**Hand-over after the visit: indoor amusement chain**

The customer runs pay-per-ride halls and wants a one-seat virtual-reality shooting simulator. The rider sits in a ball-shaped pod, styled after a bomber's gun turret, that pitches, rolls and yaws with the game. Waiting guests should see the ride and hear its sound. They would take 12 machines a year.

**Motion**
- Pitch: endless tumbling, both ways.
- Yaw: at least 110° each way. Roll: at least 20° each way.
- At least 75°/s on every axis.

**Rider**
- One person up to 120 kg, with a sitting height up to 965 mm (95th-percentile man).
- Boarding is from the front, without loose steps. The first foothold may be no higher than 500 mm, and the pod must not give way under a foot.

**Site**
- Dry indoor hall, uneven tiled floor, no drilling.
- Floor plan at most 3.6 m wide and 4.2 m deep; the hall puts its own fence outside that.
- Overall height at most 2.9 m.
- Machine at most 1,000 kg without rider.
- One 230 V single-phase outlet on a 16 A breaker; at most 3.5 kW.
- A control cabinet stands beside the machine, and its cables must unplug.

**Duty and safety**
- About 60 rides a day, all year.
- No single fault may defeat the stop circuit (EN ISO 13849-1, category 3). Rider and operator can both stop the ride.
- The pod must not open, nor the harness release, while anything moves.
- If the power fails, staff must be able to bring the rider upright and out.

**Money**
- Works cost about €30,000 a machine, and no more than €15,000 of tooling for the whole programme. The customer may restyle after two years, so we can't count on a long run to pay tooling back.

The designer's answer:

**What the ride asks**

Endless pitch settles the family of machine: a platform on legs or cylinders can't tumble a rider, so the pod must turn on real axes. I let all three meet in the pod's centre, where the rider's weight asks least of the drives. The rider's centre of mass then sits about 115 mm from the pitch axis, and 120 kg there asks 1,177 N × 0.115 m = 135 N m.

The rider also sets the ball. Reclined 42°, the crown of someone who sits 965 mm high comes about 597 mm from the pitch axis. A ball of 620 mm radius encloses that.

The first foothold sets the height. I board with the pod 25° nose down, which also brings the seat's recline to 17°. With the axes 1,100 mm above the floor, the top of the front tread is then at 450 mm; much higher and I lose the 500 mm. Much lower and the mock guns suffer: at full roll a muzzle passes about 290 mm above the floor.

**Hanging the pod with its front free**

Nested gimbal rings would work, but the inner one must clear muzzles that sweep a radius of about 811 mm, and the rings cross the boarding side. Holding the pod from one side is simpler still. But pod and rider, about 272 kg, hang 646 mm from that side's drive: 2.67 kN × 0.646 m = 1.7 kN m, against the 550 N m of tilt that a reducer of suitable size bears. So the pod gets a fork with a bearing at each side. The fork rolls on the foot of an arm, and the arm yaws under a head.

A four-legged portal for the head would fit the floor plan, but puts two posts in front of rider and audience. I use two legs behind the pod, splayed 29° each side, with floor beams that run forward and converge. The front feet stand about 960 mm ahead of the yaw axis, so the hanging weight stays between the feet without drilling. The price is a beam 114 mm high to step over. Riders leave dizzy and could trip there, so a fixed deck of 8 mm aluminium, painted yellow, covers the beams' front ends; grit for its paint isn't in the model yet. Its top is at 122 mm: the muzzles pass about 168 mm above it, and the front tread is 328 mm up from it. A rib stiffens its free back edge. With 120 kg at the middle it bears 1,177 N × 0.66 m / 4 = 194 N m, so about 40 MPa, and sags less than 1 mm. Deck and rib add 20 kg.

Arm and leg undersides both fall at about 45°, so the arm passes beneath the legs as it yaws. Each leg is a welded box of 4 mm S235, 280 mm wide and about 330 mm deep at the foot. Half of some 500 kg at 2.48 m gives 6.1 kN m. Beside the cable hatch near the foot about 300,000 mm³ is left, so 20 MPa. Depth is there for stiffness, and thin plate keeps the mass down.

**Three equal drives**

One type of 1 kW servo serves all axes, through reducers of ratio 200: 3,000 rpm becomes 15 rpm, or 90°/s. Torque is 3.18 × 200 × 0.9 = 572 N m, which the reducers limit to 500 rated and 900 peak. I estimate 265 N m for pitch and 185 for roll, with acceleration. Yaw turns roughly 150 kg m²; reaching 90°/s in half a second takes 150 × 1.57 / 0.5 = 471 N m. Sharing the motor saves spares and money.

Each motor brake holds 4 × 200 = 800 N m. A 120 kg rider on the front tread, 249 mm ahead of the axis, asks 293 N m, and twice that for a brisk step still holds.

The yaw bearing carries about 419 kg, or 4.1 kN, and roughly 0.8 kN m from the overhang of arm and fork. Roll is harder: fork, pod and rider stand out in front of it and ask about 2.9 kN m. Its crossed roller bearing is a size larger, 115 × 240 × 28, and bears 135 kN × 89 mm = 12 kN m. At both joints a turned C45 hub ties the bearing's inner ring to the reducer. A spigot centres it, and dowels in radial slots take only torque.

At the pitch axis the right reducer carries its side through a short shaft. The left hub runs on a self-aligning ball bearing, because a loaded fork won't keep its tips in line. That bearing is held both ways, so both fork arms share the side load in roll. I estimate 285 N m of tilt on the reducer at 25° of roll; this, not torque, limits roll.

**A fork that passes the guns**

The fork is half an octagon of paired 8 mm aluminium plates, 44 mm apart and 180 mm high. The muzzles clear the slanted runs by about 14 mm. Two loose plates would twist under the pod's weight, so bars and a core close the slant and back runs to boxes, and spring pins take the shear between them. I expect about 3.5 mm of sag and 60 MPa, with local peaks near 100.

**Cables and ends of travel**

Pitch needs a slip ring; it sits on the hollow left axle. A second one for yaw would also have to carry two motors' power and encoders, and the reducer fills the middle of that bearing. For 110° a hanging loom is enough. It drops from a hood on the head, runs inside the left arm rail, and loops again to the fork. Yaw stops at 130° in software, at a switch just beyond, and on buffers from 135°. Roll stops at 25°, then at sensors at 27° and rubber from 33°.

The game computer rides behind the seat, so the headset's video never crosses the slip ring. Cabinet cables enter through eight sockets at one foot, none of which accepts another's plug.

**Making twelve a year**

The tooling limit rules out injection moulds and press tools. Frame, fork and cradle are mostly laser-cut plate, folded sheet and sawn tube, welded or screwed. The yaw and roll bearing seats are milled after welding. The white skins of door and hood are 4 mm ABS, formed over simple tools and bonded to aluminium ribs with 1 mm of elastic glue, since ABS grows more than aluminium. Eight identical spokes a machine, 96 a year, justify one sand-casting pattern. Guns and slip-ring guard are printed PA12. Seat, harness, joysticks, locks, gas springs and loudspeakers are bought.

**Building and reaching it again**

Beams, deck, legs and head go up first, then the yaw drive, arm and fork. The pod slides into the fork without its door; the stub axle and pitch drive follow from outside. The slip ring and the right hub's screws are reached through the open front. Inline plugs in the head, at the arm's foot and on the fork let the machine be parted.

**Check against the brief**

- Pitch endless, yaw ±130°, roll ±25°, 90°/s, where 110°, 20° and 75°/s are asked: met by design; acceleration, and the muzzles' 14 mm under load, to be tested.
- Rider 120 kg, 965 mm sitting: size and weight met, protection missed. The harness has four points and no strap between the legs, so the lap belt can ride up when the rider hangs upside down. It needs that fifth strap, and its hold is to be worked out before release. The tallest crown is only about 23 mm inside the ball, and the back is open there. Fixed guards of fine mesh, which lets air through, must close the back, the gaps between the spokes and the door's openings, so that neither head, hand nor foot reaches the fork. They must bulge round the footrest, which stands out through the door, and leave the door locks' keyholes in reach; their clearance is to be worked out.
- Front boarding, foothold 450 mm of the 500 allowed, brake 800 N m against 586 for a brisk step: met. The open door clears the loom by only about 35 mm, so it may open in this one pose only.
- Floor plan 3.24 × 3.79 m, or about 3.87 m deep with the door open, height 2.57 m, within 3.6 × 4.2 m and 2.9 m: met. The deck adds nothing to that; the foot guard may add depth, to be checked against the 4.2 m.
- Uneven floor, no drilling: eight levelling feet, each with 20 mm to screw out. Whether that covers the hall's floor is to be asked of the buyer, and creeping under hard yaw is to be tested.
- Mass: budget 758 kg with deck and loudspeakers. Adding up the pieces points about 100 kg higher, still under 1,000, with about 140 kg left for the guards; to be weighed.
- Supply: 3.5 kW is a budget, to be tested; three motors at full power, with their losses and the computer, would ask more. At 230 V it is 15.2 A only with a power factor near one, so the current on a 16 A breaker is to be tested. So the controller caps what the drives draw together at 2.6 kW. The computer's 450 W, the 24 V supply's 120 W and the loudspeakers' 160 W make 730 W, which leaves 170 W of the 3.5 kW for their losses and the spectators' screen. If the current still passes 16 A, the cap comes down; that may cost acceleration.
- Unplugging cabinet: met for the machine's eight sockets; the loudspeakers' lead to the cabinet isn't drawn yet and needs a plug too. View for guests: only the deck, 122 mm high, stands in front of the pod, so met as drawn; the guards' mesh must leave the rider in sight. Sound for guests: two loudspeakers, but their amplifier comes with the cabinet; to be tested.
- Stop circuit: two copper channels run through both rider buttons, both door locks, the buckle and the brakes' key switch to a safety relay in the cabinet, which also takes the operator's button. The cabinet is still to be designed, and the category to be assessed and tested.
- Locking: door and buckle lock by spring and are freed only at rest in the boarding pose, or by a staff key; to be tested.
- Power failure: a key switch frees one brake at a time and the shorted motor slows the pod, at an estimated 12°/s. Staff must then bring all three axes by hand to the boarding pose, nose down, before they unlock the door; to be tested. If door and buckle could be unlocked with a brake free, the pod could give way as the rider steps out. So their keys hang with the switch's own on one welded ring, the machine's only one. It comes out only at off, where the switch opens both stop channels and every brake is set. But both door locks must be free at once, so each stays free without its key, and the ring could go back and free a brake while the door is unlocked. Staff must lock door and buckle again first; a bar against forgetting that is still to be designed.
- 60 rides a day: life of bearings, reducers, slip ring and looms to be tested. Fatigue of the fork's drilled plates, the cast spokes and the welds must be calculated first.
- Cost and tooling: not costed, so neither the €30,000 a machine nor the €15,000 of tooling is shown; both need quotes before release. Shared drives, cut plate, formed skins and a single casting pattern serve them.

The guards and the harness's fifth strap are not in the model that follows yet, and it can't be released without them.

design.py (build123d, millimetres) builds the pieces and their assembly, and ends with product, the parts list, where each made piece names the folder of its shop programs. Its other words: bodies: what moves as one, the first standing still; joins: how the copies of a body hold; joints: a tree, each at 0 in the pose drawn; stops: copies that meet at the end of a range; loops: pins that close a linkage; couples: gears, screws, belts and cables; followers: pushed along until they touch; cables: drawn only; order: each copy with the way it comes from, and how far; show: about six seconds of the product at work; carries: the load of its use; yearly: how many are made in a year; spec: the ratings, loads, sizes and flows of such a product; drives: what moves each axis; tools: tool points with their payload; unit: two parts of one bought reducer or screw; tolerances: datums, sizes and fits that matter, by piece. Part 1 of 5:

FILE: design.py
"""Ball-turret VR motion simulator: a one-seat pod that pitches in a fork, rolls on a hanging arm and yaws under a two-legged frame."""

import math
from collections import namedtuple
from functools import cache

from build123d import *


POD_Z = 1100  # all three axes meet at this height
POD_R = 620
YAW_POSE = -3

# Legs: u runs along a leg in plan, v across it
PLATE = 4
PLATE_BEND = 5  # inner radius
FLANGE = 12
LEG_ANGLE = 29  # from straight back
LEG_W = 280
LEG_APEX = -112  # y at which the legs' middle planes meet
JOINT = 265  # u of the joint with the head
KNEE_OVER, KNEE_UNDER = 505, 460
HEEL, TOE = 3080, 2580
SOLE_T = 16
SOLE_BOLTS = [(u, v) for u in (-100, 0, 100) for v in (-70, 70)]
SOLE_BOLT_U = 2790
PAD_W = LEG_W - 2 * PLATE - 2
JOINT_BOLTS = [(v, z) for v in (-95, 95) for z in (38, 95)]
JOINT_WAY, JOINT_WAY_Z = 60, 68  # cable hole
WING_SPOTS = [(570, 2245), (1140, 1682), (1600, 1230)]
HATCH_L, HATCH_W, HATCH_LAP = 340, 190, 25  # over the sole's bolts
HATCH_SCREWS = [(x, y) for x in (-150, 0, 150) for y in (-108, 108)]
SOCKET_SPOTS = [(x, y) for x in (-105, -35, 35, 105) for y in (-40, 40)]
SOCKETS = {  # thread, barrel and the angle of the coding key: no plug fits a socket but its own
    "Yaw motor socket": (25, 23, 80), "Yaw encoder socket": (20, 17, 80), "Roll motor socket": (25, 23, 120), "Roll encoder socket": (20, 17, 120),
    "Pitch motor socket": (25, 23, 160), "Pitch encoder socket": (20, 17, 160), "Mains socket": (20, 22, 180), "Pod socket": (25, 23, 240),
}
COVER_T = 2

# Floor beams
FOOT_H = 14
BEAM_H = 100
BEAM_ANGLE = 18
BEAM_L = 3390  # from the kink to the nose
KINK = 2565  # u at which a beam leaves its leg's line
SHOE_L = 525
FEET = (-440, 60, 1700, 3250)  # forward of the kink
NOSE_BOLTS = [(x, z) for x in (-90, 90) for z in (-22, 22)]
DECK_T, DECK_FRONT, DECK_BACK, DECK_SINK = 8, -1130, -200, 4
DECK_SCREWS = (70, 460, 850)  # along each beam from its nose
DECK_RIB_L, DECK_RIB_H, DECK_RIB_IN = 640, 60, 20
BEAM_TOP = FOOT_H + BEAM_H
LEG_BASE = BEAM_TOP + SOLE_T

# Head
HEAD_Z, SEAM_Z, LID_Z = 2290, 2415, 2485
LID_SLOPE = 50
LID_H = LID_Z - SEAM_Z - 1
LID_POSTS = [(s * x, y) for x, y in ((45, -148), (115, 20)) for s in (1, -1)]
POST_D = 14
SPOUT_W, SPOUT_OUT, SPOUT_H, SPOUT_SLOPE = 100, 70, 88, 35  # the hood that the loom hangs from
GLAND_OUT, GLAND_M, GLAND_SCREW_X, GLAND_SCREW_Z = 38, 40, 32, 20
SWITCH_X, SWITCH_Z, SWITCH_DEEP = 100, 2378, 25
SWITCH_SCREWS = [(-8, -22), (8, 22)]
SWITCH_LEAD = (62, 14)
SWITCH_REACH = 98  # from the body's middle down to the roller's edge
CAM_LIFT = 4

# Drives: yaw and roll share reducer and motor
SEAT_PLATE, SKIM, RING_SEAT = 20, 1.5, 3.5
SEAT_T = SEAT_PLATE - SKIM - RING_SEAT
Ring = namedtuple("Ring", "bore od width track inner_pcd outer_pcd relief web web_d")  # a bolted crossed roller bearing, the recess over its inner ring, and its hub's web
YAW_RING = Ring(90, 210, 25, 147.5, 112, 187, 160, 10, 136)
ROLL_RING = Ring(115, 240, 28, 178, 139, 217, 190, 7, 165)  # bears 12 kN m at rest, four times what pod and rider ask
RING_BOLTS, RING_SINK, RING_PLAY, HUB_SPIGOT = 12, 8.6, 0.15, 3.5
DOWEL, DOWEL_L, HUB_DOWEL, HUB_DOWEL_L, HUB_DOWEL_OUT, DOWEL_VENT = 8, 20, 6, 16, 6, 4  # ISO 8734, each shut in between two pieces
DOWEL_SLOT_W, DOWEL_SLOT_L, DOWEL_SLOT_DEEP = DOWEL + 0.05, DOWEL + 2, DOWEL_L / 2 + 2
HUB_DOWEL_SLIP = HUB_DOWEL + 0.05
RATIO = 200
GEAR_PILOT, GEAR_PILOT_L, GEAR_FLANGE, GEAR_FLANGE_T, GEAR_PCD, GEAR_BOLTS = 110, 13, 147, 8, 135, 8
OUT_D, OUT_BORE, OUT_PCD, OUT_BOLTS, OUT_REACH = 80, 40, 63, 8, 29  # bolt circle and bore of ISO 9409-1 size 63; eight M8 holes and two for dowels
GEAR_D, GEAR_ROUND, GEAR_L, GEAR_SQUARE = 120, 85, 115, 90
ANGLE_AXIS, ANGLE_FACE = 170, 52  # the angle head's input axis, and its motor face
MOTOR_SQUARE, MOTOR_PILOT, MOTOR_PCD, MOTOR_FLANGE_T, MOTOR_SHAFT, MOTOR_SHAFT_L = 80, 70, 90, 8, 19, 35
MOTOR_STACK, MOTOR_BRAKE, MOTOR_CAP = 88, 34, 28
MOTOR_PLUGS, MOTOR_PLUG_Z, MOTOR_PLUG_OUT = (-14, 14), 32, 62  # power and brake; encoder

# Ends of travel: the controller's limit, then the switch in the stop circuit, then the buffer
YAW_TRAVEL, YAW_STOP = 130, 135  # the switches open at 132; a buffer's stroke ends before the arm meets its loom at 146
ROLL_TRAVEL, ROLL_TRIP, ROLL_STOP = 25, 27, 33
DOG_R, DOG_T, DOG_L, DOG_H = 145, 20, 70, 25
YAW_BUFFER_H, YAW_BUFFER_L, YAW_BUFFER_PLATE, YAW_BUFFER_DROP = 25, 40, 3, 15
YAW_STUDS, YAW_STUD_L = [(-20, 0), (20, 0)], 30
PEG_R, PEG_D, PEG_L, PEG_THREAD = 162, 36, 45, 25
ROLL_BUFFER_D, ROLL_BUFFER_L, ROLL_LUG_T, ROLL_LUG_L, ROLL_LUG_OUT = 40, 40, 12, 44, 25
SENSOR_R, SENSOR_M, SENSOR_L, SENSOR_GAP = 140, 18, 70, 2

# Hanging arm, measured from the pod's centre
RAIL_D, RAIL_W, RAIL_T, RAIL_GAP = 100, 50, 5, 150
RAIL_NOSE, RAIL_BEND, RAIL_BACK, RAIL_END = -156, 268, 975, -103
RUNG, RUNG_T = 50, 3
RUNGS_TOP, RUNGS_SLOPE, RUNGS_DROP = (30, 275), (40, 345, 650, 955), (235,)  # along each rail
YAW_PLATE_FRONT, YAW_PLATE_BACK = -100, 240
YAW_CLAMPS = [(x, y) for x in (-55, 55) for y in (-82, 82)]  # to hold it on the mill
CAM_Y, CAM_L, CAM_W, CAM_RAMP, CAM_SCREW, CAM_SINK = 207, 190, 20, 25, 50, 7
CAP_SLOT_L, CAP_SLOT_W = 66, 34
ROLL_PLATE_R, ROLL_PLATE_TOP, HORN_W, HORN_ROOT = 132, 200, 25, (100, 40)
YAW_Z = HEAD_Z + RING_SEAT
ARM_TOP = YAW_Z - YAW_RING.width - YAW_RING.web + SKIM
RAIL_Z = ARM_TOP - POD_Z - RAIL_D / 2
ROLL_Y = RAIL_BACK - RAIL_D / 2 - SKIM - SEAT_T

# Fork: two truss plates on a half octagon. Chords and a core close the slant and back runs to a box, which takes the twist of the pod's weight
TRUSS_T, FORK_GAP, FORK_H = 8, 44, 180
FORK_T = FORK_GAP + 2 * TRUSS_T
FORK_X, FORK_CUT = 645, 355
FORK_Y = ROLL_Y - ROLL_RING.width - ROLL_RING.web - FORK_T / 2
COLUMN = [28 * k - 70 for k in range(6)]  # a row of six screws
COLUMN_LONG, COLUMN_SHORT, COLUMN_EDGE = 83, 28, 14  # from a corner
FORK_PIN, PIN_ROW = 10, (-56, 0, 56)  # spring pins between the screws take the shear
CHORD, STRUT = 28, 22
SIDE_COLUMN = FORK_Y - FORK_CUT - COLUMN_LONG
SLANT_COLUMN = FORK_CUT / math.sqrt(2) - COLUMN_SHORT
BACK_COLUMN = FORK_X - FORK_CUT - COLUMN_LONG
SPACER_Z, SIDE_POST, SLANT_POST = 76, 200, 98
SPACER_D, SPACER_FLATS, SPACER_FLAT_L = 20, 17, 10
SIDE_SPACERS = [(SIDE_POST, z) for z in (-SPACER_Z, 0, SPACER_Z)] + [(300, 0), (355, SPACER_Z), (110, SPACER_Z), (110, -SPACER_Z)]
SLANT_SPACERS = [(x, 0) for x in (-SLANT_POST, 0, SLANT_POST)]
CHORD_H, CHORD_L = 25, 2 * round(SLANT_COLUMN - COLUMN_EDGE - 1)
CHORD_SCREWS, CHORD_PINS = SLANT_SPACERS, [(x, 0) for x in (-160, -49, 49, 160)]
CORE_L, CORE_WINDOW = 2 * (BACK_COLUMN - COLUMN_EDGE - 1), (115, 50, 116)  # the window's middle, width and height
CORE_SCREWS = [(x, z) for x in (-145, 145) for z in (-SPACER_Z, SPACER_Z)]
CORE_PINS = [(x, z) for x in (-175, -100, 100, 175) for z in (-SPACER_Z, SPACER_Z)]
PEGS = [(-PEG_R, 0), (PEG_R, 0)]
TIP_R, TIP_BORE, TIP_SPIGOT = 94, 106, 6
CLIP_AT, CLIP_REACH, CLIP_RISE, CLIP_T = 40, 20, 12.8, 2.2

# Pod: x from its middle; a is the angle about the pitch axis, 0 forward and 90 up
SKIN = 4
RIB_BOND = 1  # elastic glue between the ABS skins and their aluminium ribs
HOOP_X, HOOP_T, HOOP_R, HOOP_BORE, HOOP_TAB = 378, 10, 476, 350, 287
MIRROR_A, SPOKE_SPREAD = 58, 58  # the sides are symmetric about this line; the spokes lie so far to each side of it
SPOKE_A = [MIRROR_A + k * SPOKE_SPREAD + half for half in (0, 180) for k in (-1, 1)]
SPOKE_W, SPOKE_CROWN, SPOKE_TIP, SPOKE_ROOT, SPOKE_PAD = 140, 603, 424, 120, 22
SPOKE_FOOT_SCREWS = [(r, w) for r in (370, 405) for w in (-42, 42)]
SPOKE_HUB_SCREWS = [(r, w) for r in (138, 172) for w in (-42, 42)]
SPOKE_PIN, SPOKE_PIN_L, SPOKE_FOOT_PIN, SPOKE_HUB_PIN = 8, 20, 388, 155  # a spring pin at each end centres the hub in its hoop
RIM_X, RIM_T = 425, 3
RIM_PROFILE = [(491, 0), (467, 30), (438, RIM_X - HOOP_X)]
RIM_SCREW_R, RIM_SCREW_A, COVER_HOLE = 398, (-6, 6, 174, 186), 9.5
HUB_X, HUB_T, HUB_R, HUB_BORE, HUB_RECESS, HUB_PILOT, HUB_PCD, HUB_BOLTS = 550, 12, 200, 64, 3, 104, 86, 8
DISC_X, DISC_H, DISC_R, DISC_FLAT, DISC_BORE = 553, 27, 230, 202, 146
DISC_SCREW_R, DISC_SCREW_A, DISC_SLOT_A = 180, (-12, 12, 168, 192), (18, 103)
IDLER_BORE, IDLER_OD, IDLER_B, IDLER_SEAT, IDLER_L, IDLER_THREAD = 50, 90, 23, 19, 49, 11.5  # self-aligning bearing 2210
IDLER_GRIP, IDLER_BAND = 0.03, [-0.015, 0.02]  # seat 90 N7: the outer ring turns with the pod under a standing load
CLIP_GROOVE, CLIP_SLOT = 93.5, 3.15  # DIN 472 90 x 3
AXLE_GROOVE, AXLE_SLOT, AXLE_SLEEVE_L = 47, 2.15, 30  # DIN 471 50 x 2
SLIP_BORE, SLIP_OD, SLIP_L, SLIP_X, SLIP_PIN_R = 50, 119, 62, 536, 75
CUP_R, CUP_L, CUP_T, CUP_EAR = 90, 138, 2.5, 6
CUP_SCREWS = [(0, 104), (0, -104)]
CUP_CLIP = 109  # from the axis to the clip that grips the slip ring's leads
STUB_BORE, STUB_END = 25, 455
BAR_SPOTS, BAR_D, BAR_T, PLUG_L = ((456, -56), (440, -108), (440, -146), (440, -170)), 38, 3, 22  # radius and angle of the cross tubes
CHEEK_T, CHEEK_WAY, CHEEK_WAY_D = 6, (-245, -335), 50  # the hole for the leads: forward, up

# Seat: u runs along the pan and v up the back. The crown of a rider who sits 965 high lies inside the ball, 100 clear of the ribs
SEAT_CORNER, RECLINE = (68, -464), 42  # forward, up
SEAT_PAN, SEAT_BACK, SEAT_TOP, HEADREST_HALF, HEADREST_LEAD = 320, 690, 910, 105, 20
SEAT_HALF, SEAT_DEEP, BOLSTER_T, SEAT_SHIM = 245, 30, 20, 2
SEAT_SCREWS = [(200, 15), (10, 270)]
LAP_ANCHOR, LAP_A, LAP_REACH, BELT_W, BELT_T = (-40, -10), 40, 340, 50, 3
STRAP_X, STRAP_SPLAY, STRAP_ANCHOR, ANCHOR_T, BOSS_T = 80, 9, 45, 10, 12  # the shoulder straps pass beside the neck
BUCKLE_AT, BUCKLE_L, BUCKLE_T = 140, 90, 22
SHELF_Z, SHELF_FRONT, SHELF_BACK, SHELF_W, STICK_AT, STOP_AT, STICK_HOLES = -286, 330, 155, 85, 195, 290, 52
FIN_X, FIN_T, TREAD_D = (-225, -65, 65, 225), 6, 25
TREADS = [(505, -495), (442, -543), (375, -538), (308, -528)]
TRAY_A, TRAY_R, TRAY_L = -136, 475, 350
PC_W, PC_L, PC_H, PC_FEET = 400, 320, 108, 6
PC_SCREWS = [(x, y) for x in (-170, 170) for y in (-140, 140)]
BOARD_L, BOARD_W, BOARD_T, BOARD_AT, BOARD_LIFT = 120, 70, 1.6, 70, 10
BOARD_HOLES = [(x, y) for x in (-55, 55) for y in (-30, 30)]
PLUG_Y, STICK_PLUG, STOP_PLUG, LOCK_PLUG, LINK_PLUG = 29, 8, 22, 37, 24
GUARD_HALF, GUARD_H, GUARD_L = 72, 40, 100
GUARD_SCREWS = [(x, y) for x in (-88, 88) for y in (-35, 35)]
HANDLE_R, HANDLE_L = 322, 110

# Door and hood
DOOR_HALF, DOOR_A, DOOR_CHORD = 371, 13, 50  # the door is drawn over its tool along DOOR_A
SIGHT_A, SIGHT_R, BEZEL_R, BEZEL_RAMP, BEZEL_H = -2.5, 250, 270, 13, 4
SIGHT_TAB_W, SIGHT_TAB_TOP, SIGHT_TAB_HOLE = 100, -230, 30
WINDOW_A, FEET_A, FRAME_W, FRAME_RAMP, FRAME_H = 33, -28, 14, 8, 1.6  # a raised frame runs round each window
WINDOW_TOP, WINDOW_SILL = ((55, 142), (180, 165), (298, 207)), ((55, -45), (177, -91), (298, -215))
GUN_X, GUN_D, GUN_SEAT, GUN_JACKET, GUN_MUZZLE, GUN_SCREW = 314, 52, 505, 625, 742, 14
HOOD_A, HOOD_W, HOOD_RIB_A, HOOD_RIB_SCREWS = 116, 180, (109, 123), (438, 462)
RIB_T, RIB_D, RIB_X, RIB_IN, RIB_OUT, DOOR_RIB_A = 10, 55, 339, 445, 503, (95, 81)
LUG_ROOT = (560, 604)  # radii between which lugs and bridges meet a rib
BLOCK_A, BLOCK_W, BLOCK_L, BLOCK_BASE, BLOCK_SCREW = (SIGHT_A, 68, -46), 56, 90, 470, (484, 32)
HINGE_A, HINGE_R, HINGE_X, DOOR_SWING, STOP_R, STOP_A = 102, 590, 100, 60, 55, -55  # hinge
WASHER_T, BUSH_OD, BUSH_FLANGE, HINGE_PIN, SPRING_PIN = 1.6, 10, 1, 25, 30
SPRING_FOOT, SPRING_HEAD = (370, 57), (480, 88)  # radius, angle
SPRING_L, SPRING_STROKE, SPRING_SLEEVE, EYE_T = 385, 150, 9.5, 10
BOARDING, DOOR_BUFFER_T, DOOR_BUFFER_L = 25, 4, 30  # the pod's nose is this far down for boarding
LATCH_R, LATCH_A, LATCH_TRAVEL, LATCH_BOLT, LATCH_BOLT_X = 470, -24, 6, 8, 53  # x runs from the tongue's foot into the lock
LATCH_MOUTH, LATCH_L, LATCH_W, LATCH_T, LATCH_SINK = 25, 110, 40, 24, 8
LATCH_SCREWS = [(x, y) for x in (78, 126) for y in (-13, 13)]
TONGUE_T, TONGUE_W, TONGUE_L, TONGUE_RISE, TONGUE_SCREWS = 3, 16, 62, 9, [(0, -14), (0, 14)]
LIP_A, LIP_SPAN = -3, 16

# Earth studs
HEAD_EARTH, ARM_EARTH, FORK_EARTH, TRAY_EARTH = (-125, -60), (-10, 150), (-45, -78), (-125, 130)

INLINE_W, INLINE_H, INLINE_L = 20, 16, 50  # a mated pair of plugs in a cable

SPEAKER_X, SPEAKER_Y, SPEAKER_W, SPEAKER_D, SPEAKER_H, GRILLE_H = 690, 1330, 180, 230, 775, 490

PIN_HOLE = 8.05  # reamed, for a shoulder screw of 8
CLEAR = {3: 3.4, 4: 4.5, 5: 5.5, 6: 6.6, 8: 9, 10: 11, 12: 13.5, 16: 17.5}
CORE = {3: 2.5, 4: 3.3, 5: 4.2, 6: 5, 8: 6.8, 10: 8.5, 12: 10.2, 16: 14}
PITCH = {3: 0.5, 4: 0.7, 5: 0.8, 6: 1, 8: 1.25, 10: 1.5, 12: 1.75, 16: 2}
UP = (Align.CENTER, Align.CENTER, Align.MIN)
DOWN = (Align.CENTER, Align.CENTER, Align.MAX)
CUT = Mode.SUBTRACT
SIDES = (1, -1)
OVER = Rot(180, 0, 0)


def sin(a):
    return math.sin(math.radians(a))


def cos(a):
    return math.cos(math.radians(a))


def tan(a):
    return math.tan(math.radians(a))


def polar(r, a, aside=0):
    return r * cos(a) - aside * sin(a), r * sin(a) + aside * cos(a)


def circle_of(pcd, count, start=0):
    return [polar(pcd / 2, start + 360 * k / count) for k in range(count)]


def inner_holes(ring):
    return circle_of(ring.inner_pcd, RING_BOLTS, 15)


def outer_holes(ring):
    return circle_of(ring.outer_pcd, RING_BOLTS, 15)


GEAR_HOLES = circle_of(GEAR_PCD, GEAR_BOLTS, 22.5)
OUT_HOLES = circle_of(OUT_PCD, OUT_BOLTS, 22.5)
OUT_DOWELS = circle_of(OUT_PCD, 2)
HUB_HOLES = circle_of(HUB_PCD, HUB_BOLTS)
HUB_DOWELS = circle_of(HUB_PCD + 4, 4, 22.5)
MOTOR_HOLES = circle_of(MOTOR_PCD, 4, 45)


def rounded(points, radii):
    """A polygon whose corners have these radii: one for all, or one for each."""
    radii = radii if isinstance(radii, list) else [radii] * len(points)
    if sum(a[0] * b[1] - b[0] * a[1] for a, b in zip(points, points[1:] + points[:1])) < 0:
        points, radii = points[::-1], radii[::-1]
    with BuildSketch() as sketch:
        Polygon(*points, align=None)
        for point, radius in zip(points, radii):
            if radius:
                fillet(sketch.vertices().sort_by_distance((*point, 0))[0], radius)
    return sketch.sketch


def band(path, t, r):
    """The edge view of a strip that lies on the left of a path, bent with inner radius r."""
    points = [Vector(p) for p in path]
    ways = [(b - a).normalized() for a, b in zip(points, points[1:])]
    left, near, far = [], [], []
    for point, a, b in zip(points, ways[:1] + ways, ways + ways[-1:]):
        moved = point + (a + b).rotate(Axis.Z, 90) * (t / (1 + a.dot(b)))
        turn = a.cross(b).Z
        left.append((moved.X, moved.Y))
        near.append(0 if abs(turn) < 1e-6 else r + t * (turn > 0))
        far.append(0 if abs(turn) < 1e-6 else r + t * (turn < 0))
    return rounded(list(path) + left[::-1], near + far[::-1])


def inset(points, depths):
    """An anticlockwise polygon with each edge moved in by its depth."""
    corners = [Vector(p) for p in points]
    normals = [(b - a).normalized().rotate(Axis.Z, 90) for a, b in zip(corners, corners[1:] + corners[:1])]
    out = []
    for k, corner in enumerate(corners):
        m, n, d, e = normals[k - 1], normals[k], depths[k - 1], depths[k]
        det = m.cross(n).Z
        out.append((corner.X + (d * n.Y - e * m.Y) / det, corner.Y + (e * m.X - d * n.X) / det))
    return out


def flange(a, b, angle, outline, t=COVER_T, r=COVER_T):
    """A flange folded up from the edge a to b of a sheet that lies on its left; the outline runs along the edge and out from the bend."""
    edge = Vector(b) - Vector(a)
    root = Plane((*a, 0), x_dir=edge, z_dir=(0, 0, 1)).location
    line = Axis((*a, t + r), -edge)
    with BuildPart() as part:
        with BuildSketch(Plane(root * Rot(90, 0, 0))):
            Rectangle(edge.length, t, align=Align.MIN)
        revolve(axis=line, revolution_arc=angle)
        with BuildSketch(Plane(root * Pos(0, 0, t + r) * Rot(-angle, 0, 0) * Pos(0, 0, -t - r))):
            add(rounded([(x, -out) for x, out in outline], 0))
        extrude(amount=t)
    return part.part


def turned(points, edge=0.5):
    """The half section of a round piece, as radius and height, with its outer corners broken."""
    corners, out = [Vector(p) for p in points], []
    for before, point, after in zip(corners[-1:] + corners, corners, corners[1:] + corners[:1]):
        a, b = (point - before).normalized(), (after - point).normalized()
        out += [point - a * edge, point + b * edge] if edge and point.X > 0 and a.cross(b).Z > 0.99 else [point]
    with BuildSketch(Plane.XZ) as sketch:
        Polygon(*[(p.X, p.Y) for p in out], align=None)
    return sketch.sketch


def holes(points, d):
    with Locations(*points):
        Circle(d / 2, mode=CUT)


def drilled(d, depth):
    """A blind hole with its drill's point, downward from each current location."""
    Cylinder(d / 2, depth, align=DOWN, mode=CUT)
    with Locations((0, 0, -depth)):
        Cone(0, d / 2, 0.3 * d, align=DOWN, mode=CUT)


def tapped(m, depth):
    """A blind thread, downward from each current location."""
    Cylinder(m / 2, depth, align=DOWN, mode=CUT)
    drilled(CORE[m], depth + 3 * PITCH[m])


def tapped_both_ends(m, length, depth):
    """A hole through a length about each current location, with a thread at each end."""
    Cylinder(CORE[m] / 2, length, mode=CUT)
    with Locations((0, 0, (length - depth) / 2), (0, 0, (depth - length) / 2)):
        Cylinder(m / 2, depth, mode=CUT)


def sleeve(outside, bore, length):
    with BuildPart() as tube:
        revolve(turned([(bore / 2, 0), (outside / 2, 0), (outside / 2, length), (bore / 2, length)], 0), Axis.Z)
    return tube.part


# ---------------------------------------------------------------- floor beams

BEAM_TURN = LEG_ANGLE - BEAM_ANGLE


def beam_edge(v, short=0):
    """A line along a beam, v from its middle: at the nose, the kink and the heel."""
    return [polar(short - BEAM_L - v * tan(BEAM_ANGLE), BEAM_TURN, v), (-v * tan(BEAM_TURN / 2), v), (SHOE_L, v)]


BEAM_OUTLINE = beam_edge(-LEG_W / 2) + beam_edge(LEG_W / 2)[::-1]
FOOT_SPOTS = [polar(-along, BEAM_TURN * (along > 0)) for along in FEET]
NOSE_W = LEG_W / cos(BEAM_ANGLE)
NOSE_X = KINK * sin(LEG_ANGLE) - BEAM_L * sin(BEAM_ANGLE)
NOSE_Y = LEG_APEX + KINK * cos(LEG_ANGLE) - BEAM_L * cos(BEAM_ANGLE)
DECK_HOLES = [(s * (NOSE_X + along * sin(BEAM_ANGLE)), NOSE_Y + along * cos(BEAM_ANGLE)) for s in SIDES for along in DECK_SCREWS]


@cache
def make_beam_top():
    with BuildPart() as top:
        with BuildSketch():
            add(rounded(BEAM_OUTLINE, 0))
            holes([(SOLE_BOLT_U - KINK + u, v) for u, v in SOLE_BOLTS], CLEAR[16])
            holes([polar(along - BEAM_L, BEAM_TURN) for along in DECK_SCREWS], 4)
        extrude(amount=PLATE / 2, both=True)
    return top.part


@cache
def make_beam_bottom():
    with BuildPart() as bottom:
        with BuildSketch():
            add(rounded(BEAM_OUTLINE, 0))
            holes(FOOT_SPOTS, CLEAR[16])
        extrude(amount=PLATE / 2, both=True)
    return bottom.part


@cache
def make_beam_outer_wall():
    with BuildPart() as wall:
        extrude(band(beam_edge(-LEG_W / 2), PLATE, PLATE_BEND), BEAM_H / 2 - PLATE, both=True)
    return wall.part


@cache
def make_beam_inner_wall():
    with BuildPart() as wall:
        extrude(band(beam_edge(LEG_W / 2, PLATE * tan(BEAM_ANGLE))[::-1], PLATE, PLATE_BEND), BEAM_H / 2 - PLATE, both=True)
    return wall.part


@cache
def make_beam_heel():
    with BuildPart() as heel:
        Box(LEG_W - 2 * PLATE, BEAM_H - 2 * PLATE, PLATE, align=UP)
    return heel.part


@cache
def make_beam_nose():
    with BuildPart() as nose:
        with BuildSketch():
            Rectangle(NOSE_W, BEAM_H)
            holes(NOSE_BOLTS, 12)
        extrude(amount=FLANGE)
    return nose.part


@cache
def make_nose_tie():
    with BuildPart() as tie:  # joins the beams in front of the pod
        with BuildSketch():
            RectangleRounded(2 * NOSE_X + NOSE_W, BEAM_H, 6)
            holes([(s * NOSE_X + x, z) for s in SIDES for x, z in NOSE_BOLTS], CLEAR[12])
        extrude(amount=FLANGE)
    return tie.part


@cache
def make_deck():
    front = NOSE_X + NOSE_W / 2
    back = front + (DECK_BACK - NOSE_Y) * tan(BEAM_ANGLE)
    with BuildPart() as deck:  # riders walk on it over the beams' front ends
        with BuildSketch():
            add(rounded([(-front, DECK_FRONT), (front, DECK_FRONT), (back, DECK_BACK), (-back, DECK_BACK)], 10))
        extrude(amount=DECK_T)
        with Locations(*[(*p, DECK_T) for p in DECK_HOLES]):
            CounterBoreHole(CLEAR[4] / 2, 9 / 2, DECK_SINK)
    return deck.part


@cache
def make_deck_rib():
    with BuildPart() as rib:  # hangs between the beams and stiffens the deck's free edge
        Box(DECK_RIB_L, DECK_T, DECK_RIB_H, align=DOWN)
    return rib.part


@cache
def make_bolt_pad():
    with BuildPart() as pad:  # takes the leg's bolts inside the beam
        with BuildSketch():
            RectangleRounded(280, PAD_W, 10)
            RectangleRounded(220, 80, 20, mode=CUT)
            holes(SOLE_BOLTS, 16)
        extrude(amount=SOLE_T)
    return pad.part


@cache
def make_foot_boss():
    with BuildPart() as boss:
        with BuildSketch():
            add(rounded([(s * x, s * y) for s in SIDES for x, y in ((15, -PAD_W / 2), (35, 0), (15, PAD_W / 2))], [5, 0, 5] * 2))
            Circle(16 / 2, mode=CUT)
        extrude(amount=SOLE_T)
    return boss.part


# ---------------------------------------------------------------- legs

LEG_START = JOINT + FLANGE
BACK_SLOPE = math.degrees(math.atan2(SEAM_Z - LEG_BASE, HEEL - KNEE_OVER))
BACK_END = (HEEL - PLATE * cos(BACK_SLOPE) / tan(BACK_SLOPE), LEG_BASE + PLATE * cos(BACK_SLOPE))
HATCH = Pos(SOLE_BOLT_U, 0, LEG_BASE + (HEEL - SOLE_BOLT_U) * tan(BACK_SLOPE)) * Rot(0, BACK_SLOPE, 0)


@cache
def make_leg_side():
    corners = [(LEG_START, HEAD_Z), (KNEE_UNDER, HEAD_Z), (TOE, LEG_BASE), (BACK_END[0], LEG_BASE), BACK_END, (KNEE_OVER, SEAM_Z), (LEG_START, SEAM_Z)]
    with BuildPart() as side:
        with BuildSketch():
            add(rounded(corners, [0, PLATE_BEND, 0, 0, 0, PLATE_BEND + PLATE, 0]))
            holes(WING_SPOTS, 4)
        extrude(amount=PLATE)
    return side.part


@cache
def make_leg_belly():
    with BuildPart() as belly:
        with BuildSketch(Plane.XZ):
            add(band([(LEG_START, HEAD_Z), (KNEE_UNDER, HEAD_Z), (TOE, LEG_BASE)], PLATE, PLATE_BEND))
        extrude(amount=LEG_W / 2 - PLATE, both=True)
    return belly.part


@cache
def make_leg_back():
    with BuildPart() as back:
        with BuildSketch(Plane.XZ):
            add(band([BACK_END, (KNEE_OVER, SEAM_Z), (LEG_START, SEAM_Z)], PLATE, PLATE_BEND))
        extrude(amount=LEG_W / 2 - PLATE, both=True)
        with BuildSketch(Plane(HATCH)):
            RectangleRounded(HATCH_L, HATCH_W, 20)
            with Locations(*HATCH_SCREWS):
                Circle(4 / 2)
        extrude(amount=2 * PLATE, both=True, mode=CUT)
    return back.part


@cache
def make_leg_sole():
    with BuildPart() as sole:
        with BuildSketch():
            with Locations((KINK + SHOE_L / 2 - SOLE_BOLT_U, 0)):
                Rectangle(SHOE_L, LEG_W)
            with Locations((205, 0)):  # lightening
                RectangleRounded(110, 200, 20, mode=CUT)
            holes(SOLE_BOLTS, CLEAR[16])
        extrude(amount=SOLE_T)
    return sole.part


@cache
def make_leg_flange():
    with BuildPart() as plate:
        with BuildSketch():
            Rectangle(LEG_W, SEAM_Z - HEAD_Z, align=(Align.CENTER, Align.MIN))
            holes(JOINT_BOLTS, 12)
            holes([(0, JOINT_WAY_Z)], JOINT_WAY)
        extrude(amount=FLANGE)
    return plate.part


def hatch_blank():
    with BuildSketch() as blank:
        RectangleRounded(HATCH_L + 2 * HATCH_LAP, HATCH_W + 2 * HATCH_LAP, 12)
        holes(HATCH_SCREWS, CLEAR[4])
    return blank.sketch


@cache
def make_hatch_cover():
    with BuildPart() as cover:
        extrude(hatch_blank(), COVER_T)
    return cover.part


@cache
def make_socket_panel():
    with BuildPart() as panel:  # the cables from the control cabinet plug in here
        with BuildSketch():
            add(hatch_blank())
            for spot, (m, _, _) in zip(SOCKET_SPOTS, SOCKETS.values()):
                holes([spot], m + 0.4)
            Circle(CLEAR[6] / 2, mode=CUT)  # earth stud
        extrude(amount=COVER_T)
    return panel.part


# ---------------------------------------------------------------- head


def head_point(u, v, s=1):
    return s * (u * sin(LEG_ANGLE) - v * cos(LEG_ANGLE)), LEG_APEX + u * cos(LEG_ANGLE) + v * sin(LEG_ANGLE)


HEAD_FRONT = head_point(0, -LEG_W / 2)[1]
WALL_Z = HEAD_Z + SEAT_PLATE
WALL_H = SEAM_Z - WALL_Z
SWITCH_A = math.degrees(math.atan2(SWITCH_X, SWITCH_DEEP / 2 - HEAD_FRONT))  # from straight ahead
CAM_H = SWITCH_Z - SWITCH_REACH + CAM_LIFT - ARM_TOP


def drive_seat(ring):
    """One set-up cuts the reducer's bore and the recess that pilots the bearing's outer ring. The ring's screws are tightened last, once the hub has centred it within its play."""
    Cylinder((ring.od + RING_PLAY) / 2, RING_SEAT, align=DOWN, mode=CUT)
    Cylinder(ring.relief / 2, 1, align=UP, mode=CUT)
    with Locations((0, 0, SEAT_T)):
        Cylinder(GEAR_FLANGE / 2 + 0.5, SKIM, align=UP, mode=CUT)
        Cone(GEAR_PILOT / 2, GEAR_PILOT / 2 + 0.5, 0.5, align=DOWN, mode=CUT)
    Hole(GEAR_PILOT / 2)
    with Locations(*outer_holes(ring)):
        Hole(8 / 2)
    with Locations(*GEAR_HOLES):
        Hole(6 / 2)


@cache
def make_head_floor():
    half = [(0, -LEG_W / 2), (JOINT, -LEG_W / 2), (JOINT, LEG_W / 2)]
    corners = [head_point(*p) for p in half] + [head_point(*p, -1) for p in half[::-1]]
    with BuildPart() as floor:
        with BuildSketch(Plane.XY.offset(-RING_SEAT)):
            add(rounded(corners, [PLATE_BEND + PLATE, 0, 0, 0, 0, PLATE_BEND + PLATE]))
            holes([HEAD_EARTH], 6)
        extrude(amount=SEAT_PLATE)
        drive_seat(YAW_RING)
    return floor.part


@cache
def make_yaw_lug():
    with BuildPart() as lug:  # holds a buffer under the head
        with BuildSketch():
            Rectangle(DOG_L, DOG_H, align=(Align.CENTER, Align.MAX))
            holes([(x, y - YAW_BUFFER_DROP) for x, y in YAW_STUDS], CLEAR[6])
        extrude(amount=-DOG_T)
    return lug.part


@cache
def make_head_wall():
    path = [head_point(JOINT, -LEG_W / 2, -1), head_point(0, -LEG_W / 2, -1), head_point(0, -LEG_W / 2), head_point(JOINT, -LEG_W / 2)]
    level = SWITCH_Z - WALL_Z
    with BuildPart() as wall:
        extrude(band(path, PLATE, PLATE_BEND), WALL_H)
        with BuildSketch(Plane.XZ.offset(-HEAD_FRONT)):
            with Locations(*[(s * SWITCH_X + x, level + z) for s in SIDES for x, z in SWITCH_SCREWS]):
                Circle(4 / 2)
            with Locations(*[(s * SWITCH_LEAD[0], level + SWITCH_LEAD[1]) for s in SIDES]):  # for the switches' leads
                Circle(10 / 2)
        extrude(amount=-PLATE, mode=CUT)
    return wall.part


@cache
def make_head_end():
    with BuildPart() as end:
        with BuildSketch():
            with Locations((PLATE - LEG_W / 2, SEAT_PLATE)):
                Rectangle(LEG_W - PLATE, WALL_H, align=Align.MIN)
            holes(JOINT_BOLTS, CLEAR[12])
            holes([(0, JOINT_WAY_Z)], JOINT_WAY)
        extrude(amount=FLANGE / 2, both=True)
    return end.part


@cache
def make_lid_post():
    length = LID_Z - COVER_T - WALL_Z
    with BuildPart() as post:
        Cylinder(POST_D / 2, length, align=UP)
        with Locations((0, 0, length)):
            tapped(6, 14)
    return post.part


@cache
def make_lid():
    """Folded up from its top, so it lies upside down here."""
    reach, square, slope = LID_H / tan(LID_SLOPE), 2 * COVER_T, 2 * COVER_T * tan(LID_SLOPE / 2)
    u = JOINT - reach
    corners = [head_point(0, -LEG_W / 2, -1), head_point(0, -LEG_W / 2), head_point(u, -LEG_W / 2), (0, LEG_APEX + u / cos(LEG_ANGLE)), head_point(u, -LEG_W / 2, -1)]
    top = inset(corners, [square, square, slope, slope, square])
    front, side, back = (math.dist(top[k], top[k + 1]) for k in range(3))
    drop, run, hip = LID_H - square, LID_H / sin(LID_SLOPE) - slope - 1.5, (reach - 3) * tan(LEG_ANGLE)
    with BuildPart() as lid:
        with BuildSketch():
            add(rounded(top, 0))
            holes(LID_POSTS, CLEAR[6])
            RectangleRounded(MOTOR_SQUARE + 4, MOTOR_SQUARE + 4, 8, mode=CUT)
        extrude(amount=COVER_T)
        notch = [(front / 2 + 22, drop), (front / 2 + 22, 18), (front / 2 - 22, 18), (front / 2 - 22, drop)]  # for the loom
        add(flange(top[0], top[1], 90, [(0, 0), (front, 0), (front, drop), *notch, (0, drop)]))
        add(flange(top[1], top[2], 90, [(0, 0), (side, 0), (side + reach, drop), (0, drop)]))
        add(flange(top[2], top[3], LID_SLOPE, [(0, 0), (back, 0), (back + hip, run), (0, run)]))
        add(flange(top[3], top[4], LID_SLOPE, [(0, 0), (back, 0), (back, run), (-hip, run)]))
        add(flange(top[4], top[0], 90, [(0, 0), (side, 0), (side, drop), (-reach, drop)]))
    return lid.part


@cache
def make_spout():
    """Folded up from its sloping roof; y runs down the roof from the lid."""
    square, knee = 2 * COVER_T, 2 * COVER_T * tan(45 - SPOUT_SLOPE / 2)
    half, start, end = SPOUT_W / 2 - square, square * tan(SPOUT_SLOPE), SPOUT_OUT / cos(SPOUT_SLOPE) - knee
    skirt = SPOUT_H - SPOUT_OUT * tan(SPOUT_SLOPE) - knee
    heel = (SPOUT_H * sin(SPOUT_SLOPE) - start, SPOUT_H * cos(SPOUT_SLOPE) - square)
    toe = (heel[0] + SPOUT_OUT * cos(SPOUT_SLOPE), heel[1] - SPOUT_OUT * sin(SPOUT_SLOPE))
    cheek = [(0, 0), (end - start, 0), toe, heel]
    with BuildPart() as spout:
        extrude(rounded([(-half, start), (half, start), (half, end), (-half, end)], 0), COVER_T)
        add(flange((half, start), (half, end), 90, cheek))
        add(flange((half, end), (-half, end), 90 - SPOUT_SLOPE, [(0, 0), (2 * half, 0), (2 * half, skirt), (0, skirt)]))
        add(flange((-half, end), (-half, start), 90, [(end - start - x, out) for x, out in cheek]))
        with Locations(*[Rot(-SPOUT_SLOPE, 0, 0) * Pos(s * GLAND_SCREW_X, SPOUT_OUT, SPOUT_H - GLAND_SCREW_Z) * Rot(90, 0, 0) for s in SIDES]):
            Cylinder(CLEAR[4] / 2, 4 * COVER_T, mode=CUT)
    return spout.part


@cache
def make_gland_plate():
    with BuildPart() as plate:  # the spout's floor comes away with the loom
        with BuildSketch(Plane.YZ):
            add(band([(0, GLAND_SCREW_Z + 8), (0, 0), (SPOUT_OUT - COVER_T - 3, 0)], COVER_T, COVER_T))
        extrude(amount=SPOUT_W / 2 - COVER_T - 1, both=True)
        with Locations((0, SPOUT_OUT - COVER_T - GLAND_OUT)):
            Hole((GLAND_M + 0.5) / 2)
        with Locations(*[Pos(s * GLAND_SCREW_X, 0, GLAND_SCREW_Z) * Rot(90, 0, 0) for s in SIDES]):
            Cylinder(4 / 2, 2 * COVER_T, mode=CUT)
    return plate.part


# ---------------------------------------------------------------- hanging arm

RAIL_RUN = RAIL_BACK - RAIL_BEND
RAIL_LENGTHS = (RAIL_BEND - RAIL_NOSE, RAIL_RUN * math.sqrt(2), RAIL_Z - RAIL_RUN - RAIL_END)
RAIL_MITRES = ((0, 22.5), (-22.5, 22.5), (-22.5, 0))


def rail(k):
    length, (start, end) = RAIL_LENGTHS[k], RAIL_MITRES[k]
    with BuildPart() as tube:
        with BuildSketch(Plane.YZ.offset(-RAIL_D)):
            RectangleRounded(RAIL_D, RAIL_W, 1.5 * RAIL_T)
            RectangleRounded(RAIL_D - 2 * RAIL_T, RAIL_W - 2 * RAIL_T, RAIL_T / 2, mode=CUT)
        extrude(amount=length + 2 * RAIL_D)
        split(bisect_by=Plane((0, 0, 0), z_dir=polar(1, -start)))
        split(bisect_by=Plane((length, 0, 0), z_dir=polar(-1, -end)))
    return tube.part


@cache
def make_top_rail():
    return rail(0)


@cache
def make_sloping_rail():
    return rail(1)


@cache
def make_drop_rail():
    return rail(2)


@cache
def make_rung():
    with BuildPart() as rung:
        with BuildSketch():
            RectangleRounded(RUNG, RUNG, 1.5 * RUNG_T)
            RectangleRounded(RUNG - 2 * RUNG_T, RUNG - 2 * RUNG_T, RUNG_T / 2, mode=CUT)
        extrude(amount=RAIL_GAP / 2, both=True)
        with Locations(Rot(0, 90, 0)):  # lets the air out in welding
            Cylinder(2, RUNG, align=UP, mode=CUT)
    return rung.part


@cache
def make_rail_cap():
    with BuildPart() as cap:
        with BuildSketch():
            RectangleRounded(RAIL_W, RAIL_D, 1.5 * RAIL_T)
            SlotOverall(CAP_SLOT_L, CAP_SLOT_W, rotation=90, mode=CUT)
        extrude(amount=PLATE)
    return cap.part


@cache
def make_yaw_plate():
    with BuildPart() as plate:
        with BuildSketch():
            with Locations((0, YAW_PLATE_FRONT)):
                Rectangle(RAIL_GAP, YAW_PLATE_BACK - YAW_PLATE_FRONT, align=(Align.CENTER, Align.MIN))
            Circle(YAW_RING.bore / 2, mode=CUT)
            holes(inner_holes(YAW_RING) + YAW_CLAMPS, CLEAR[8])
            holes([(s * CAM_SCREW, CAM_Y) for s in SIDES], 6)
        extrude(amount=SEAT_PLATE)
        with Locations((0, 0, SEAT_PLATE)):
            Cylinder(YAW_RING.web_d / 2 + 1, SKIM, align=DOWN, mode=CUT)
    return plate.part


@cache
def make_yaw_dog():
    with BuildPart() as dog:  # meets the buffers under the head
        Box(DOG_L, DOG_H, DOG_T)
    return dog.part


ROLL_LUG_BACK = PEG_D / 2 + ROLL_BUFFER_L + ROLL_LUG_T  # from the middle of a peg at its stop
SENSOR_A = ROLL_TRIP + math.degrees(math.asin(FORK_H / 2 / SENSOR_R))  # the fork's lower edge comes over a sensor here
ROLL_SENSORS = [polar(SENSOR_R, 90 + s * (SENSOR_A - 90)) for s in SIDES]


@cache
def make_roll_plate():
    """y points down, where two horns carry the buffers' lugs and the sensors."""
    start, end = PEG_R - ROLL_LUG_L / 2, PEG_R + ROLL_LUG_L / 2
    horn = [polar(r, ROLL_STOP, aside) for r, aside in (HORN_ROOT, (start, ROLL_LUG_BACK), (end, ROLL_LUG_BACK), (end, ROLL_LUG_BACK + HORN_W))]
    with BuildPart() as plate:
        with BuildSketch(Plane.XY.offset(-RING_SEAT)):
            Circle(ROLL_PLATE_R)
            RectangleRounded(ROLL_PLATE_TOP, ROLL_PLATE_R + 2, 15, align=(Align.CENTER, Align.MAX))
            add(rounded(horn + [(-x, y) for x, y in horn[::-1]], [0, 0, 0, 10, 10, 0, 0, 0]))
            holes([ARM_EARTH], 6)
            holes(ROLL_SENSORS, SENSOR_M + 0.5)
        extrude(amount=SEAT_PLATE)
        drive_seat(ROLL_RING)
    return plate.part


@cache
def make_roll_lug():
    with BuildPart() as lug:
        with BuildSketch():
            Rectangle(ROLL_LUG_L, ROLL_BUFFER_D)
            Circle(8 / 2, mode=CUT)
        extrude(amount=-ROLL_LUG_T)
    return lug.part


@cache
def make_yaw_cam():
    """Each end opens one limit switch just past the end of travel, and holds it open until the arm is on its buffer."""
    half = [(CAM_L / 2, 0), (CAM_L / 2, CAM_H - 2 * CAM_LIFT), (CAM_L / 2 - CAM_RAMP, CAM_H)]
    with BuildPart() as cam:
        with BuildSketch(Plane.XZ):
            add(rounded(half + [(-x, z) for x, z in half[::-1]], 0))
        extrude(amount=CAM_W / 2, both=True)
        with Locations(*[(s * CAM_SCREW, 0, CAM_H) for s in SIDES]):
            CounterBoreHole(CLEAR[6] / 2, 11 / 2, CAM_SINK)
    return cam.part


def hub_face(ring):
    return ring.web + ring.width + SEAT_T - OUT_REACH


def dowel_slots():
    """The spigot alone centres a piece on a reducer's flange; the two dowels stand in radial slots and take only torque."""
    with BuildSketch() as slots:
        with Locations(*OUT_DOWELS):
            SlotOverall(DOWEL_SLOT_L, DOWEL_SLOT_W)
    return slots.sketch


@cache
def make_drive_hub(ring):
    # Bolted to the bearing's inner ring, and bolted and dowelled to the reducer's flange; that face is turned last, to the gap as measured
    pilot, fit, slip, web, face = OUT_BORE / 2 - 0.05, ring.bore / 2 - 0.015, ring.bore / 2 - 0.07, ring.web_d / 2, hub_face(ring)
    with BuildPart() as hub:
        revolve(turned([(12, -HUB_SPIGOT), (slip, -HUB_SPIGOT), (slip, 0), (web, 0), (web, ring.web), (fit, ring.web), (fit, face), (pilot, face), (pilot, face + 5), (12, face + 5)]), Axis.Z)
        with Locations(*inner_holes(ring), *OUT_HOLES):
            Hole(CLEAR[8] / 2)
        extrude(Pos(0, 0, face) * dowel_slots(), -DOWEL_SLOT_DEEP, mode=CUT)
    return hub.part


# ---------------------------------------------------------------- fork


def truss_bay(x0, x1, *struts):
    """The openings of one bay; each strut rises (1) or falls (-1) along x."""
    half, w = FORK_H / 2 - CHORD, x1 - x0
    with BuildSketch() as bay:
        with Locations(((x0 + x1) / 2, 0)):
            Rectangle(w, 2 * half)
            for way in struts:
                Rectangle(2 * FORK_H, STRUT, rotation=way * math.degrees(math.atan2(2 * half + STRUT, w)), mode=CUT)
        fillet(bay.vertices(), 4)
    return bay.sketch


@cache
def make_side_truss():
    with BuildPart() as truss:
        with BuildSketch():
            Circle(TIP_R)
            Rectangle(SIDE_COLUMN + COLUMN_EDGE, FORK_H, align=(Align.MIN, Align.CENTER))
            Circle(GEAR_PILOT / 2, mode=CUT)
            add(truss_bay(100, SIDE_POST - 13, -1), mode=CUT)
            add(truss_bay(SIDE_POST + 13, SIDE_COLUMN - 18, 1), mode=CUT)
            holes(GEAR_HOLES, CLEAR[6])
            holes(SIDE_SPACERS + [(SIDE_COLUMN, z) for z in COLUMN], CLEAR[8])
            holes([(SIDE_COLUMN, z) for z in PIN_ROW], FORK_PIN)
        extrude(amount=TRUSS_T)
    return truss.part


def both_chords(points):
    return [(x, s * SPACER_Z) for s in SIDES for x, _ in points]


@cache
def make_slant_truss():
    with BuildPart() as truss:
        with BuildSketch():
            Rectangle(2 * (SLANT_COLUMN + COLUMN_EDGE), FORK_H)
            add(truss_bay(18 - SLANT_COLUMN, -SLANT_POST - 13, 1), mode=CUT)
            add(truss_bay(13 - SLANT_POST, SLANT_POST - 13, 1, -1), mode=CUT)
            add(truss_bay(SLANT_POST + 13, SLANT_COLUMN - 18, 1), mode=CUT)
            holes(SLANT_SPACERS + both_chords(CHORD_SCREWS) + [(s * SLANT_COLUMN, z) for s in SIDES for z in COLUMN], CLEAR[8])
            holes(both_chords(CHORD_PINS) + [(s * SLANT_COLUMN, z) for s in SIDES for z in PIN_ROW], FORK_PIN)
        extrude(amount=TRUSS_T)
    return truss.part


@cache
def make_back_truss():
    with BuildPart() as truss:
        with BuildSketch():
            Rectangle(2 * (BACK_COLUMN + COLUMN_EDGE), FORK_H)
            Circle(ROLL_RING.bore / 2, mode=CUT)
            holes(inner_holes(ROLL_RING) + CORE_SCREWS + [(s * BACK_COLUMN, z) for s in SIDES for z in COLUMN], CLEAR[8])
            holes(CORE_PINS + [(s * BACK_COLUMN, z) for s in SIDES for z in PIN_ROW], FORK_PIN)
            holes(PEGS, CLEAR[12])
            holes([FORK_EARTH], 6)
        extrude(amount=TRUSS_T)
    return truss.part


def core_outline():
    with BuildSketch() as outline:
        Rectangle(CORE_L, FORK_H)
        Circle(ROLL_RING.bore / 2, mode=CUT)
        with Locations(*[(s * CORE_WINDOW[0], 0) for s in SIDES]):
            RectangleRounded(*CORE_WINDOW[1:], 16, mode=CUT)
    return outline.sketch


@cache
def make_back_core():
    with BuildPart() as core:  # pinned between the back plates
        extrude(core_outline(), FORK_GAP / 2, both=True)
        with Locations(*CORE_SCREWS):
            tapped_both_ends(8, FORK_GAP, 16)
        for points, d in ((inner_holes(ROLL_RING), CLEAR[8]), (CORE_PINS, FORK_PIN), (PEGS, CLEAR[12]), ([FORK_EARTH], CORE[8])):
            with Locations(*points):
                Hole(d / 2)
    return core.part


@cache
def make_chord():
    with BuildPart() as chord:  # pinned between the slant plates
        Box(CHORD_L, CHORD_H, FORK_GAP)
        with Locations(*CHORD_SCREWS):
            tapped_both_ends(8, FORK_GAP, 16)
        with Locations(*CHORD_PINS):
            Hole(FORK_PIN / 2)
    return chord.part


@cache
def make_roll_peg():
    with BuildPart() as peg:  # meets a buffer on the arm
        revolve(turned([(0, 0), (PEG_D / 2, 0), (PEG_D / 2, PEG_L), (0, PEG_L)], 1), Axis.Z)
        Hole(CORE[12] / 2)
        Cylinder(12 / 2, PEG_THREAD, align=UP, mode=CUT)
    return peg.part


def corner_outline():
    half, long, short = FORK_GAP / 2, COLUMN_LONG + COLUMN_EDGE, COLUMN_SHORT + COLUMN_EDGE
    mitre = half * tan(22.5)
    return rounded([(-long, -half), (mitre, -half), polar(short, 45, -half), polar(short, 45, half), (-mitre, half), (-long, half)], [2, 55, 2, 2, 11, 2])


def block_columns(heights):
    """Across a corner block, at its two columns; z points out of the fork."""
    return [spot * Pos(0, 0, z) * Rot(90, 0, 0) for spot in (Pos(-COLUMN_LONG, 0), Rot(0, 0, 45) * Pos(COLUMN_SHORT, 0)) for z in heights]


@cache
def make_corner_block():
    with BuildPart() as block:
        extrude(corner_outline(), FORK_H / 2, both=True)
        with Locations(*block_columns(COLUMN)):
            tapped_both_ends(8, FORK_GAP, 16)
        with Locations(*block_columns(PIN_ROW)):
            Cylinder(FORK_PIN / 2, FORK_GAP, mode=CUT)
        with Locations(Pos(-CLIP_AT, 0, FORK_H / 2), Pos(-CLIP_AT, 0, -FORK_H / 2) * OVER):  # for a cable clip, whichever end is down
            tapped(6, 14)
    return block.part


def spacer_blank():
    with BuildPart() as blank:
        revolve(turned([(0, -FORK_GAP / 2), (SPACER_D / 2, -FORK_GAP / 2), (SPACER_D / 2, FORK_GAP / 2), (0, FORK_GAP / 2)]), Axis.Z)
        tapped_both_ends(8, FORK_GAP, 16)
    return blank.part


@cache
def make_spacer():
    with BuildPart() as spacer:
        add(spacer_blank())
        with Locations(*[(0, s * (SPACER_FLATS + SPACER_D) / 2, FORK_GAP / 2) for s in SIDES]):  # for a spanner
            Box(SPACER_D, SPACER_D, SPACER_FLAT_L, align=DOWN, mode=CUT)
    return spacer.part

@cache
def make_tip_ring():
    # Its spigot centres it in the inner plate; its other end clears the pilot that the outer plate centres
    half, bore, fit, relief = FORK_GAP / 2, TIP_BORE / 2, GEAR_PILOT / 2 - 0.08, GEAR_PILOT / 2 + 0.75
    with BuildPart() as ring:
        revolve(turned([(bore, -half - TIP_SPIGOT), (fit, -half - TIP_SPIGOT), (fit, -half), (79, -half), (79, half), (relief, half), (relief, half - TIP_SPIGOT), (bore, half - TIP_SPIGOT)]), Axis.Z)
        with Locations(*GEAR_HOLES):
            tapped_both_ends(6, FORK_GAP, 17)
    return ring.part


FORK_OUT = FORK_X + FORK_T / 2
HUB_FACE = HUB_X + HUB_T - HUB_RECESS
SHAFT_L = FORK_OUT - OUT_REACH - HUB_FACE
SHAFT_GRIP = hub_face(YAW_RING) + HUB_SPIGOT  # under the heads of the output screws
IDLER_X = HUB_FACE + IDLER_SEAT


@cache
def make_pitch_shaft():
    fit, pilot = HUB_PILOT / 2 - 0.08, OUT_BORE / 2 - 0.015
    with BuildPart() as shaft:
        revolve(turned([(12, 0), (fit, 0), (fit, SHAFT_L), (pilot, SHAFT_L), (pilot, SHAFT_L + 5), (12, SHAFT_L + 5)]), Axis.Z)
        with Locations(*[Pos(*p) * OVER for p in OUT_HOLES]):
            CounterBoreHole(CLEAR[8] / 2, 14 / 2, SHAFT_L - SHAFT_GRIP, SHAFT_L)
        with Locations(*[Pos(*p) * OVER for p in HUB_HOLES]):
            tapped(8, 16)
        extrude(Pos(0, 0, SHAFT_L) * dowel_slots(), -DOWEL_SLOT_DEEP, mode=CUT)
        with Locations(*[Pos(*p) * OVER for p in HUB_DOWELS]):
            drilled(HUB_DOWEL, HUB_DOWEL_L - HUB_DOWEL_OUT + 0.5)
    return shaft.part


AXLE_CLIP_Z = IDLER_X - AXLE_SLEEVE_L - FORK_OUT


@cache
def make_stub_axle():
    # Hollow, fast in the left tip. The idler bearing is held between its shoulder and a sleeve, so both arms of the fork share the side load; the slip ring sits on its nose
    bore, journal, pilot = STUB_BORE / 2, IDLER_BORE / 2 - 0.012, GEAR_PILOT / 2 - 0.08
    end, shoulder = STUB_END - FORK_OUT, IDLER_X + IDLER_B - FORK_OUT
    with BuildPart() as stub:
        revolve(turned([(bore, end), (journal, end), (journal, shoulder), (30, shoulder), (30, -FORK_T), (36, -FORK_T), (36, -GEAR_PILOT_L), (pilot, -GEAR_PILOT_L), (pilot, 0),
                        (GEAR_FLANGE / 2, 0), (GEAR_FLANGE / 2, GEAR_FLANGE_T), (bore, GEAR_FLANGE_T)], 1), Axis.Z)
        with Locations((0, 0, AXLE_CLIP_Z - AXLE_SLOT)):
            add(sleeve(IDLER_OD, AXLE_GROOVE, AXLE_SLOT), mode=CUT)
        with Locations(*GEAR_HOLES):
            Hole(CLEAR[6] / 2)
    return stub.part


@cache
def make_axle_sleeve():
    bore = IDLER_BORE / 2 + 0.1
    with BuildPart() as tube:
        revolve(turned([(bore, 0), (29, 0), (29, AXLE_SLEEVE_L), (bore, AXLE_SLEEVE_L)], 0.3), Axis.Z)
    return tube.part
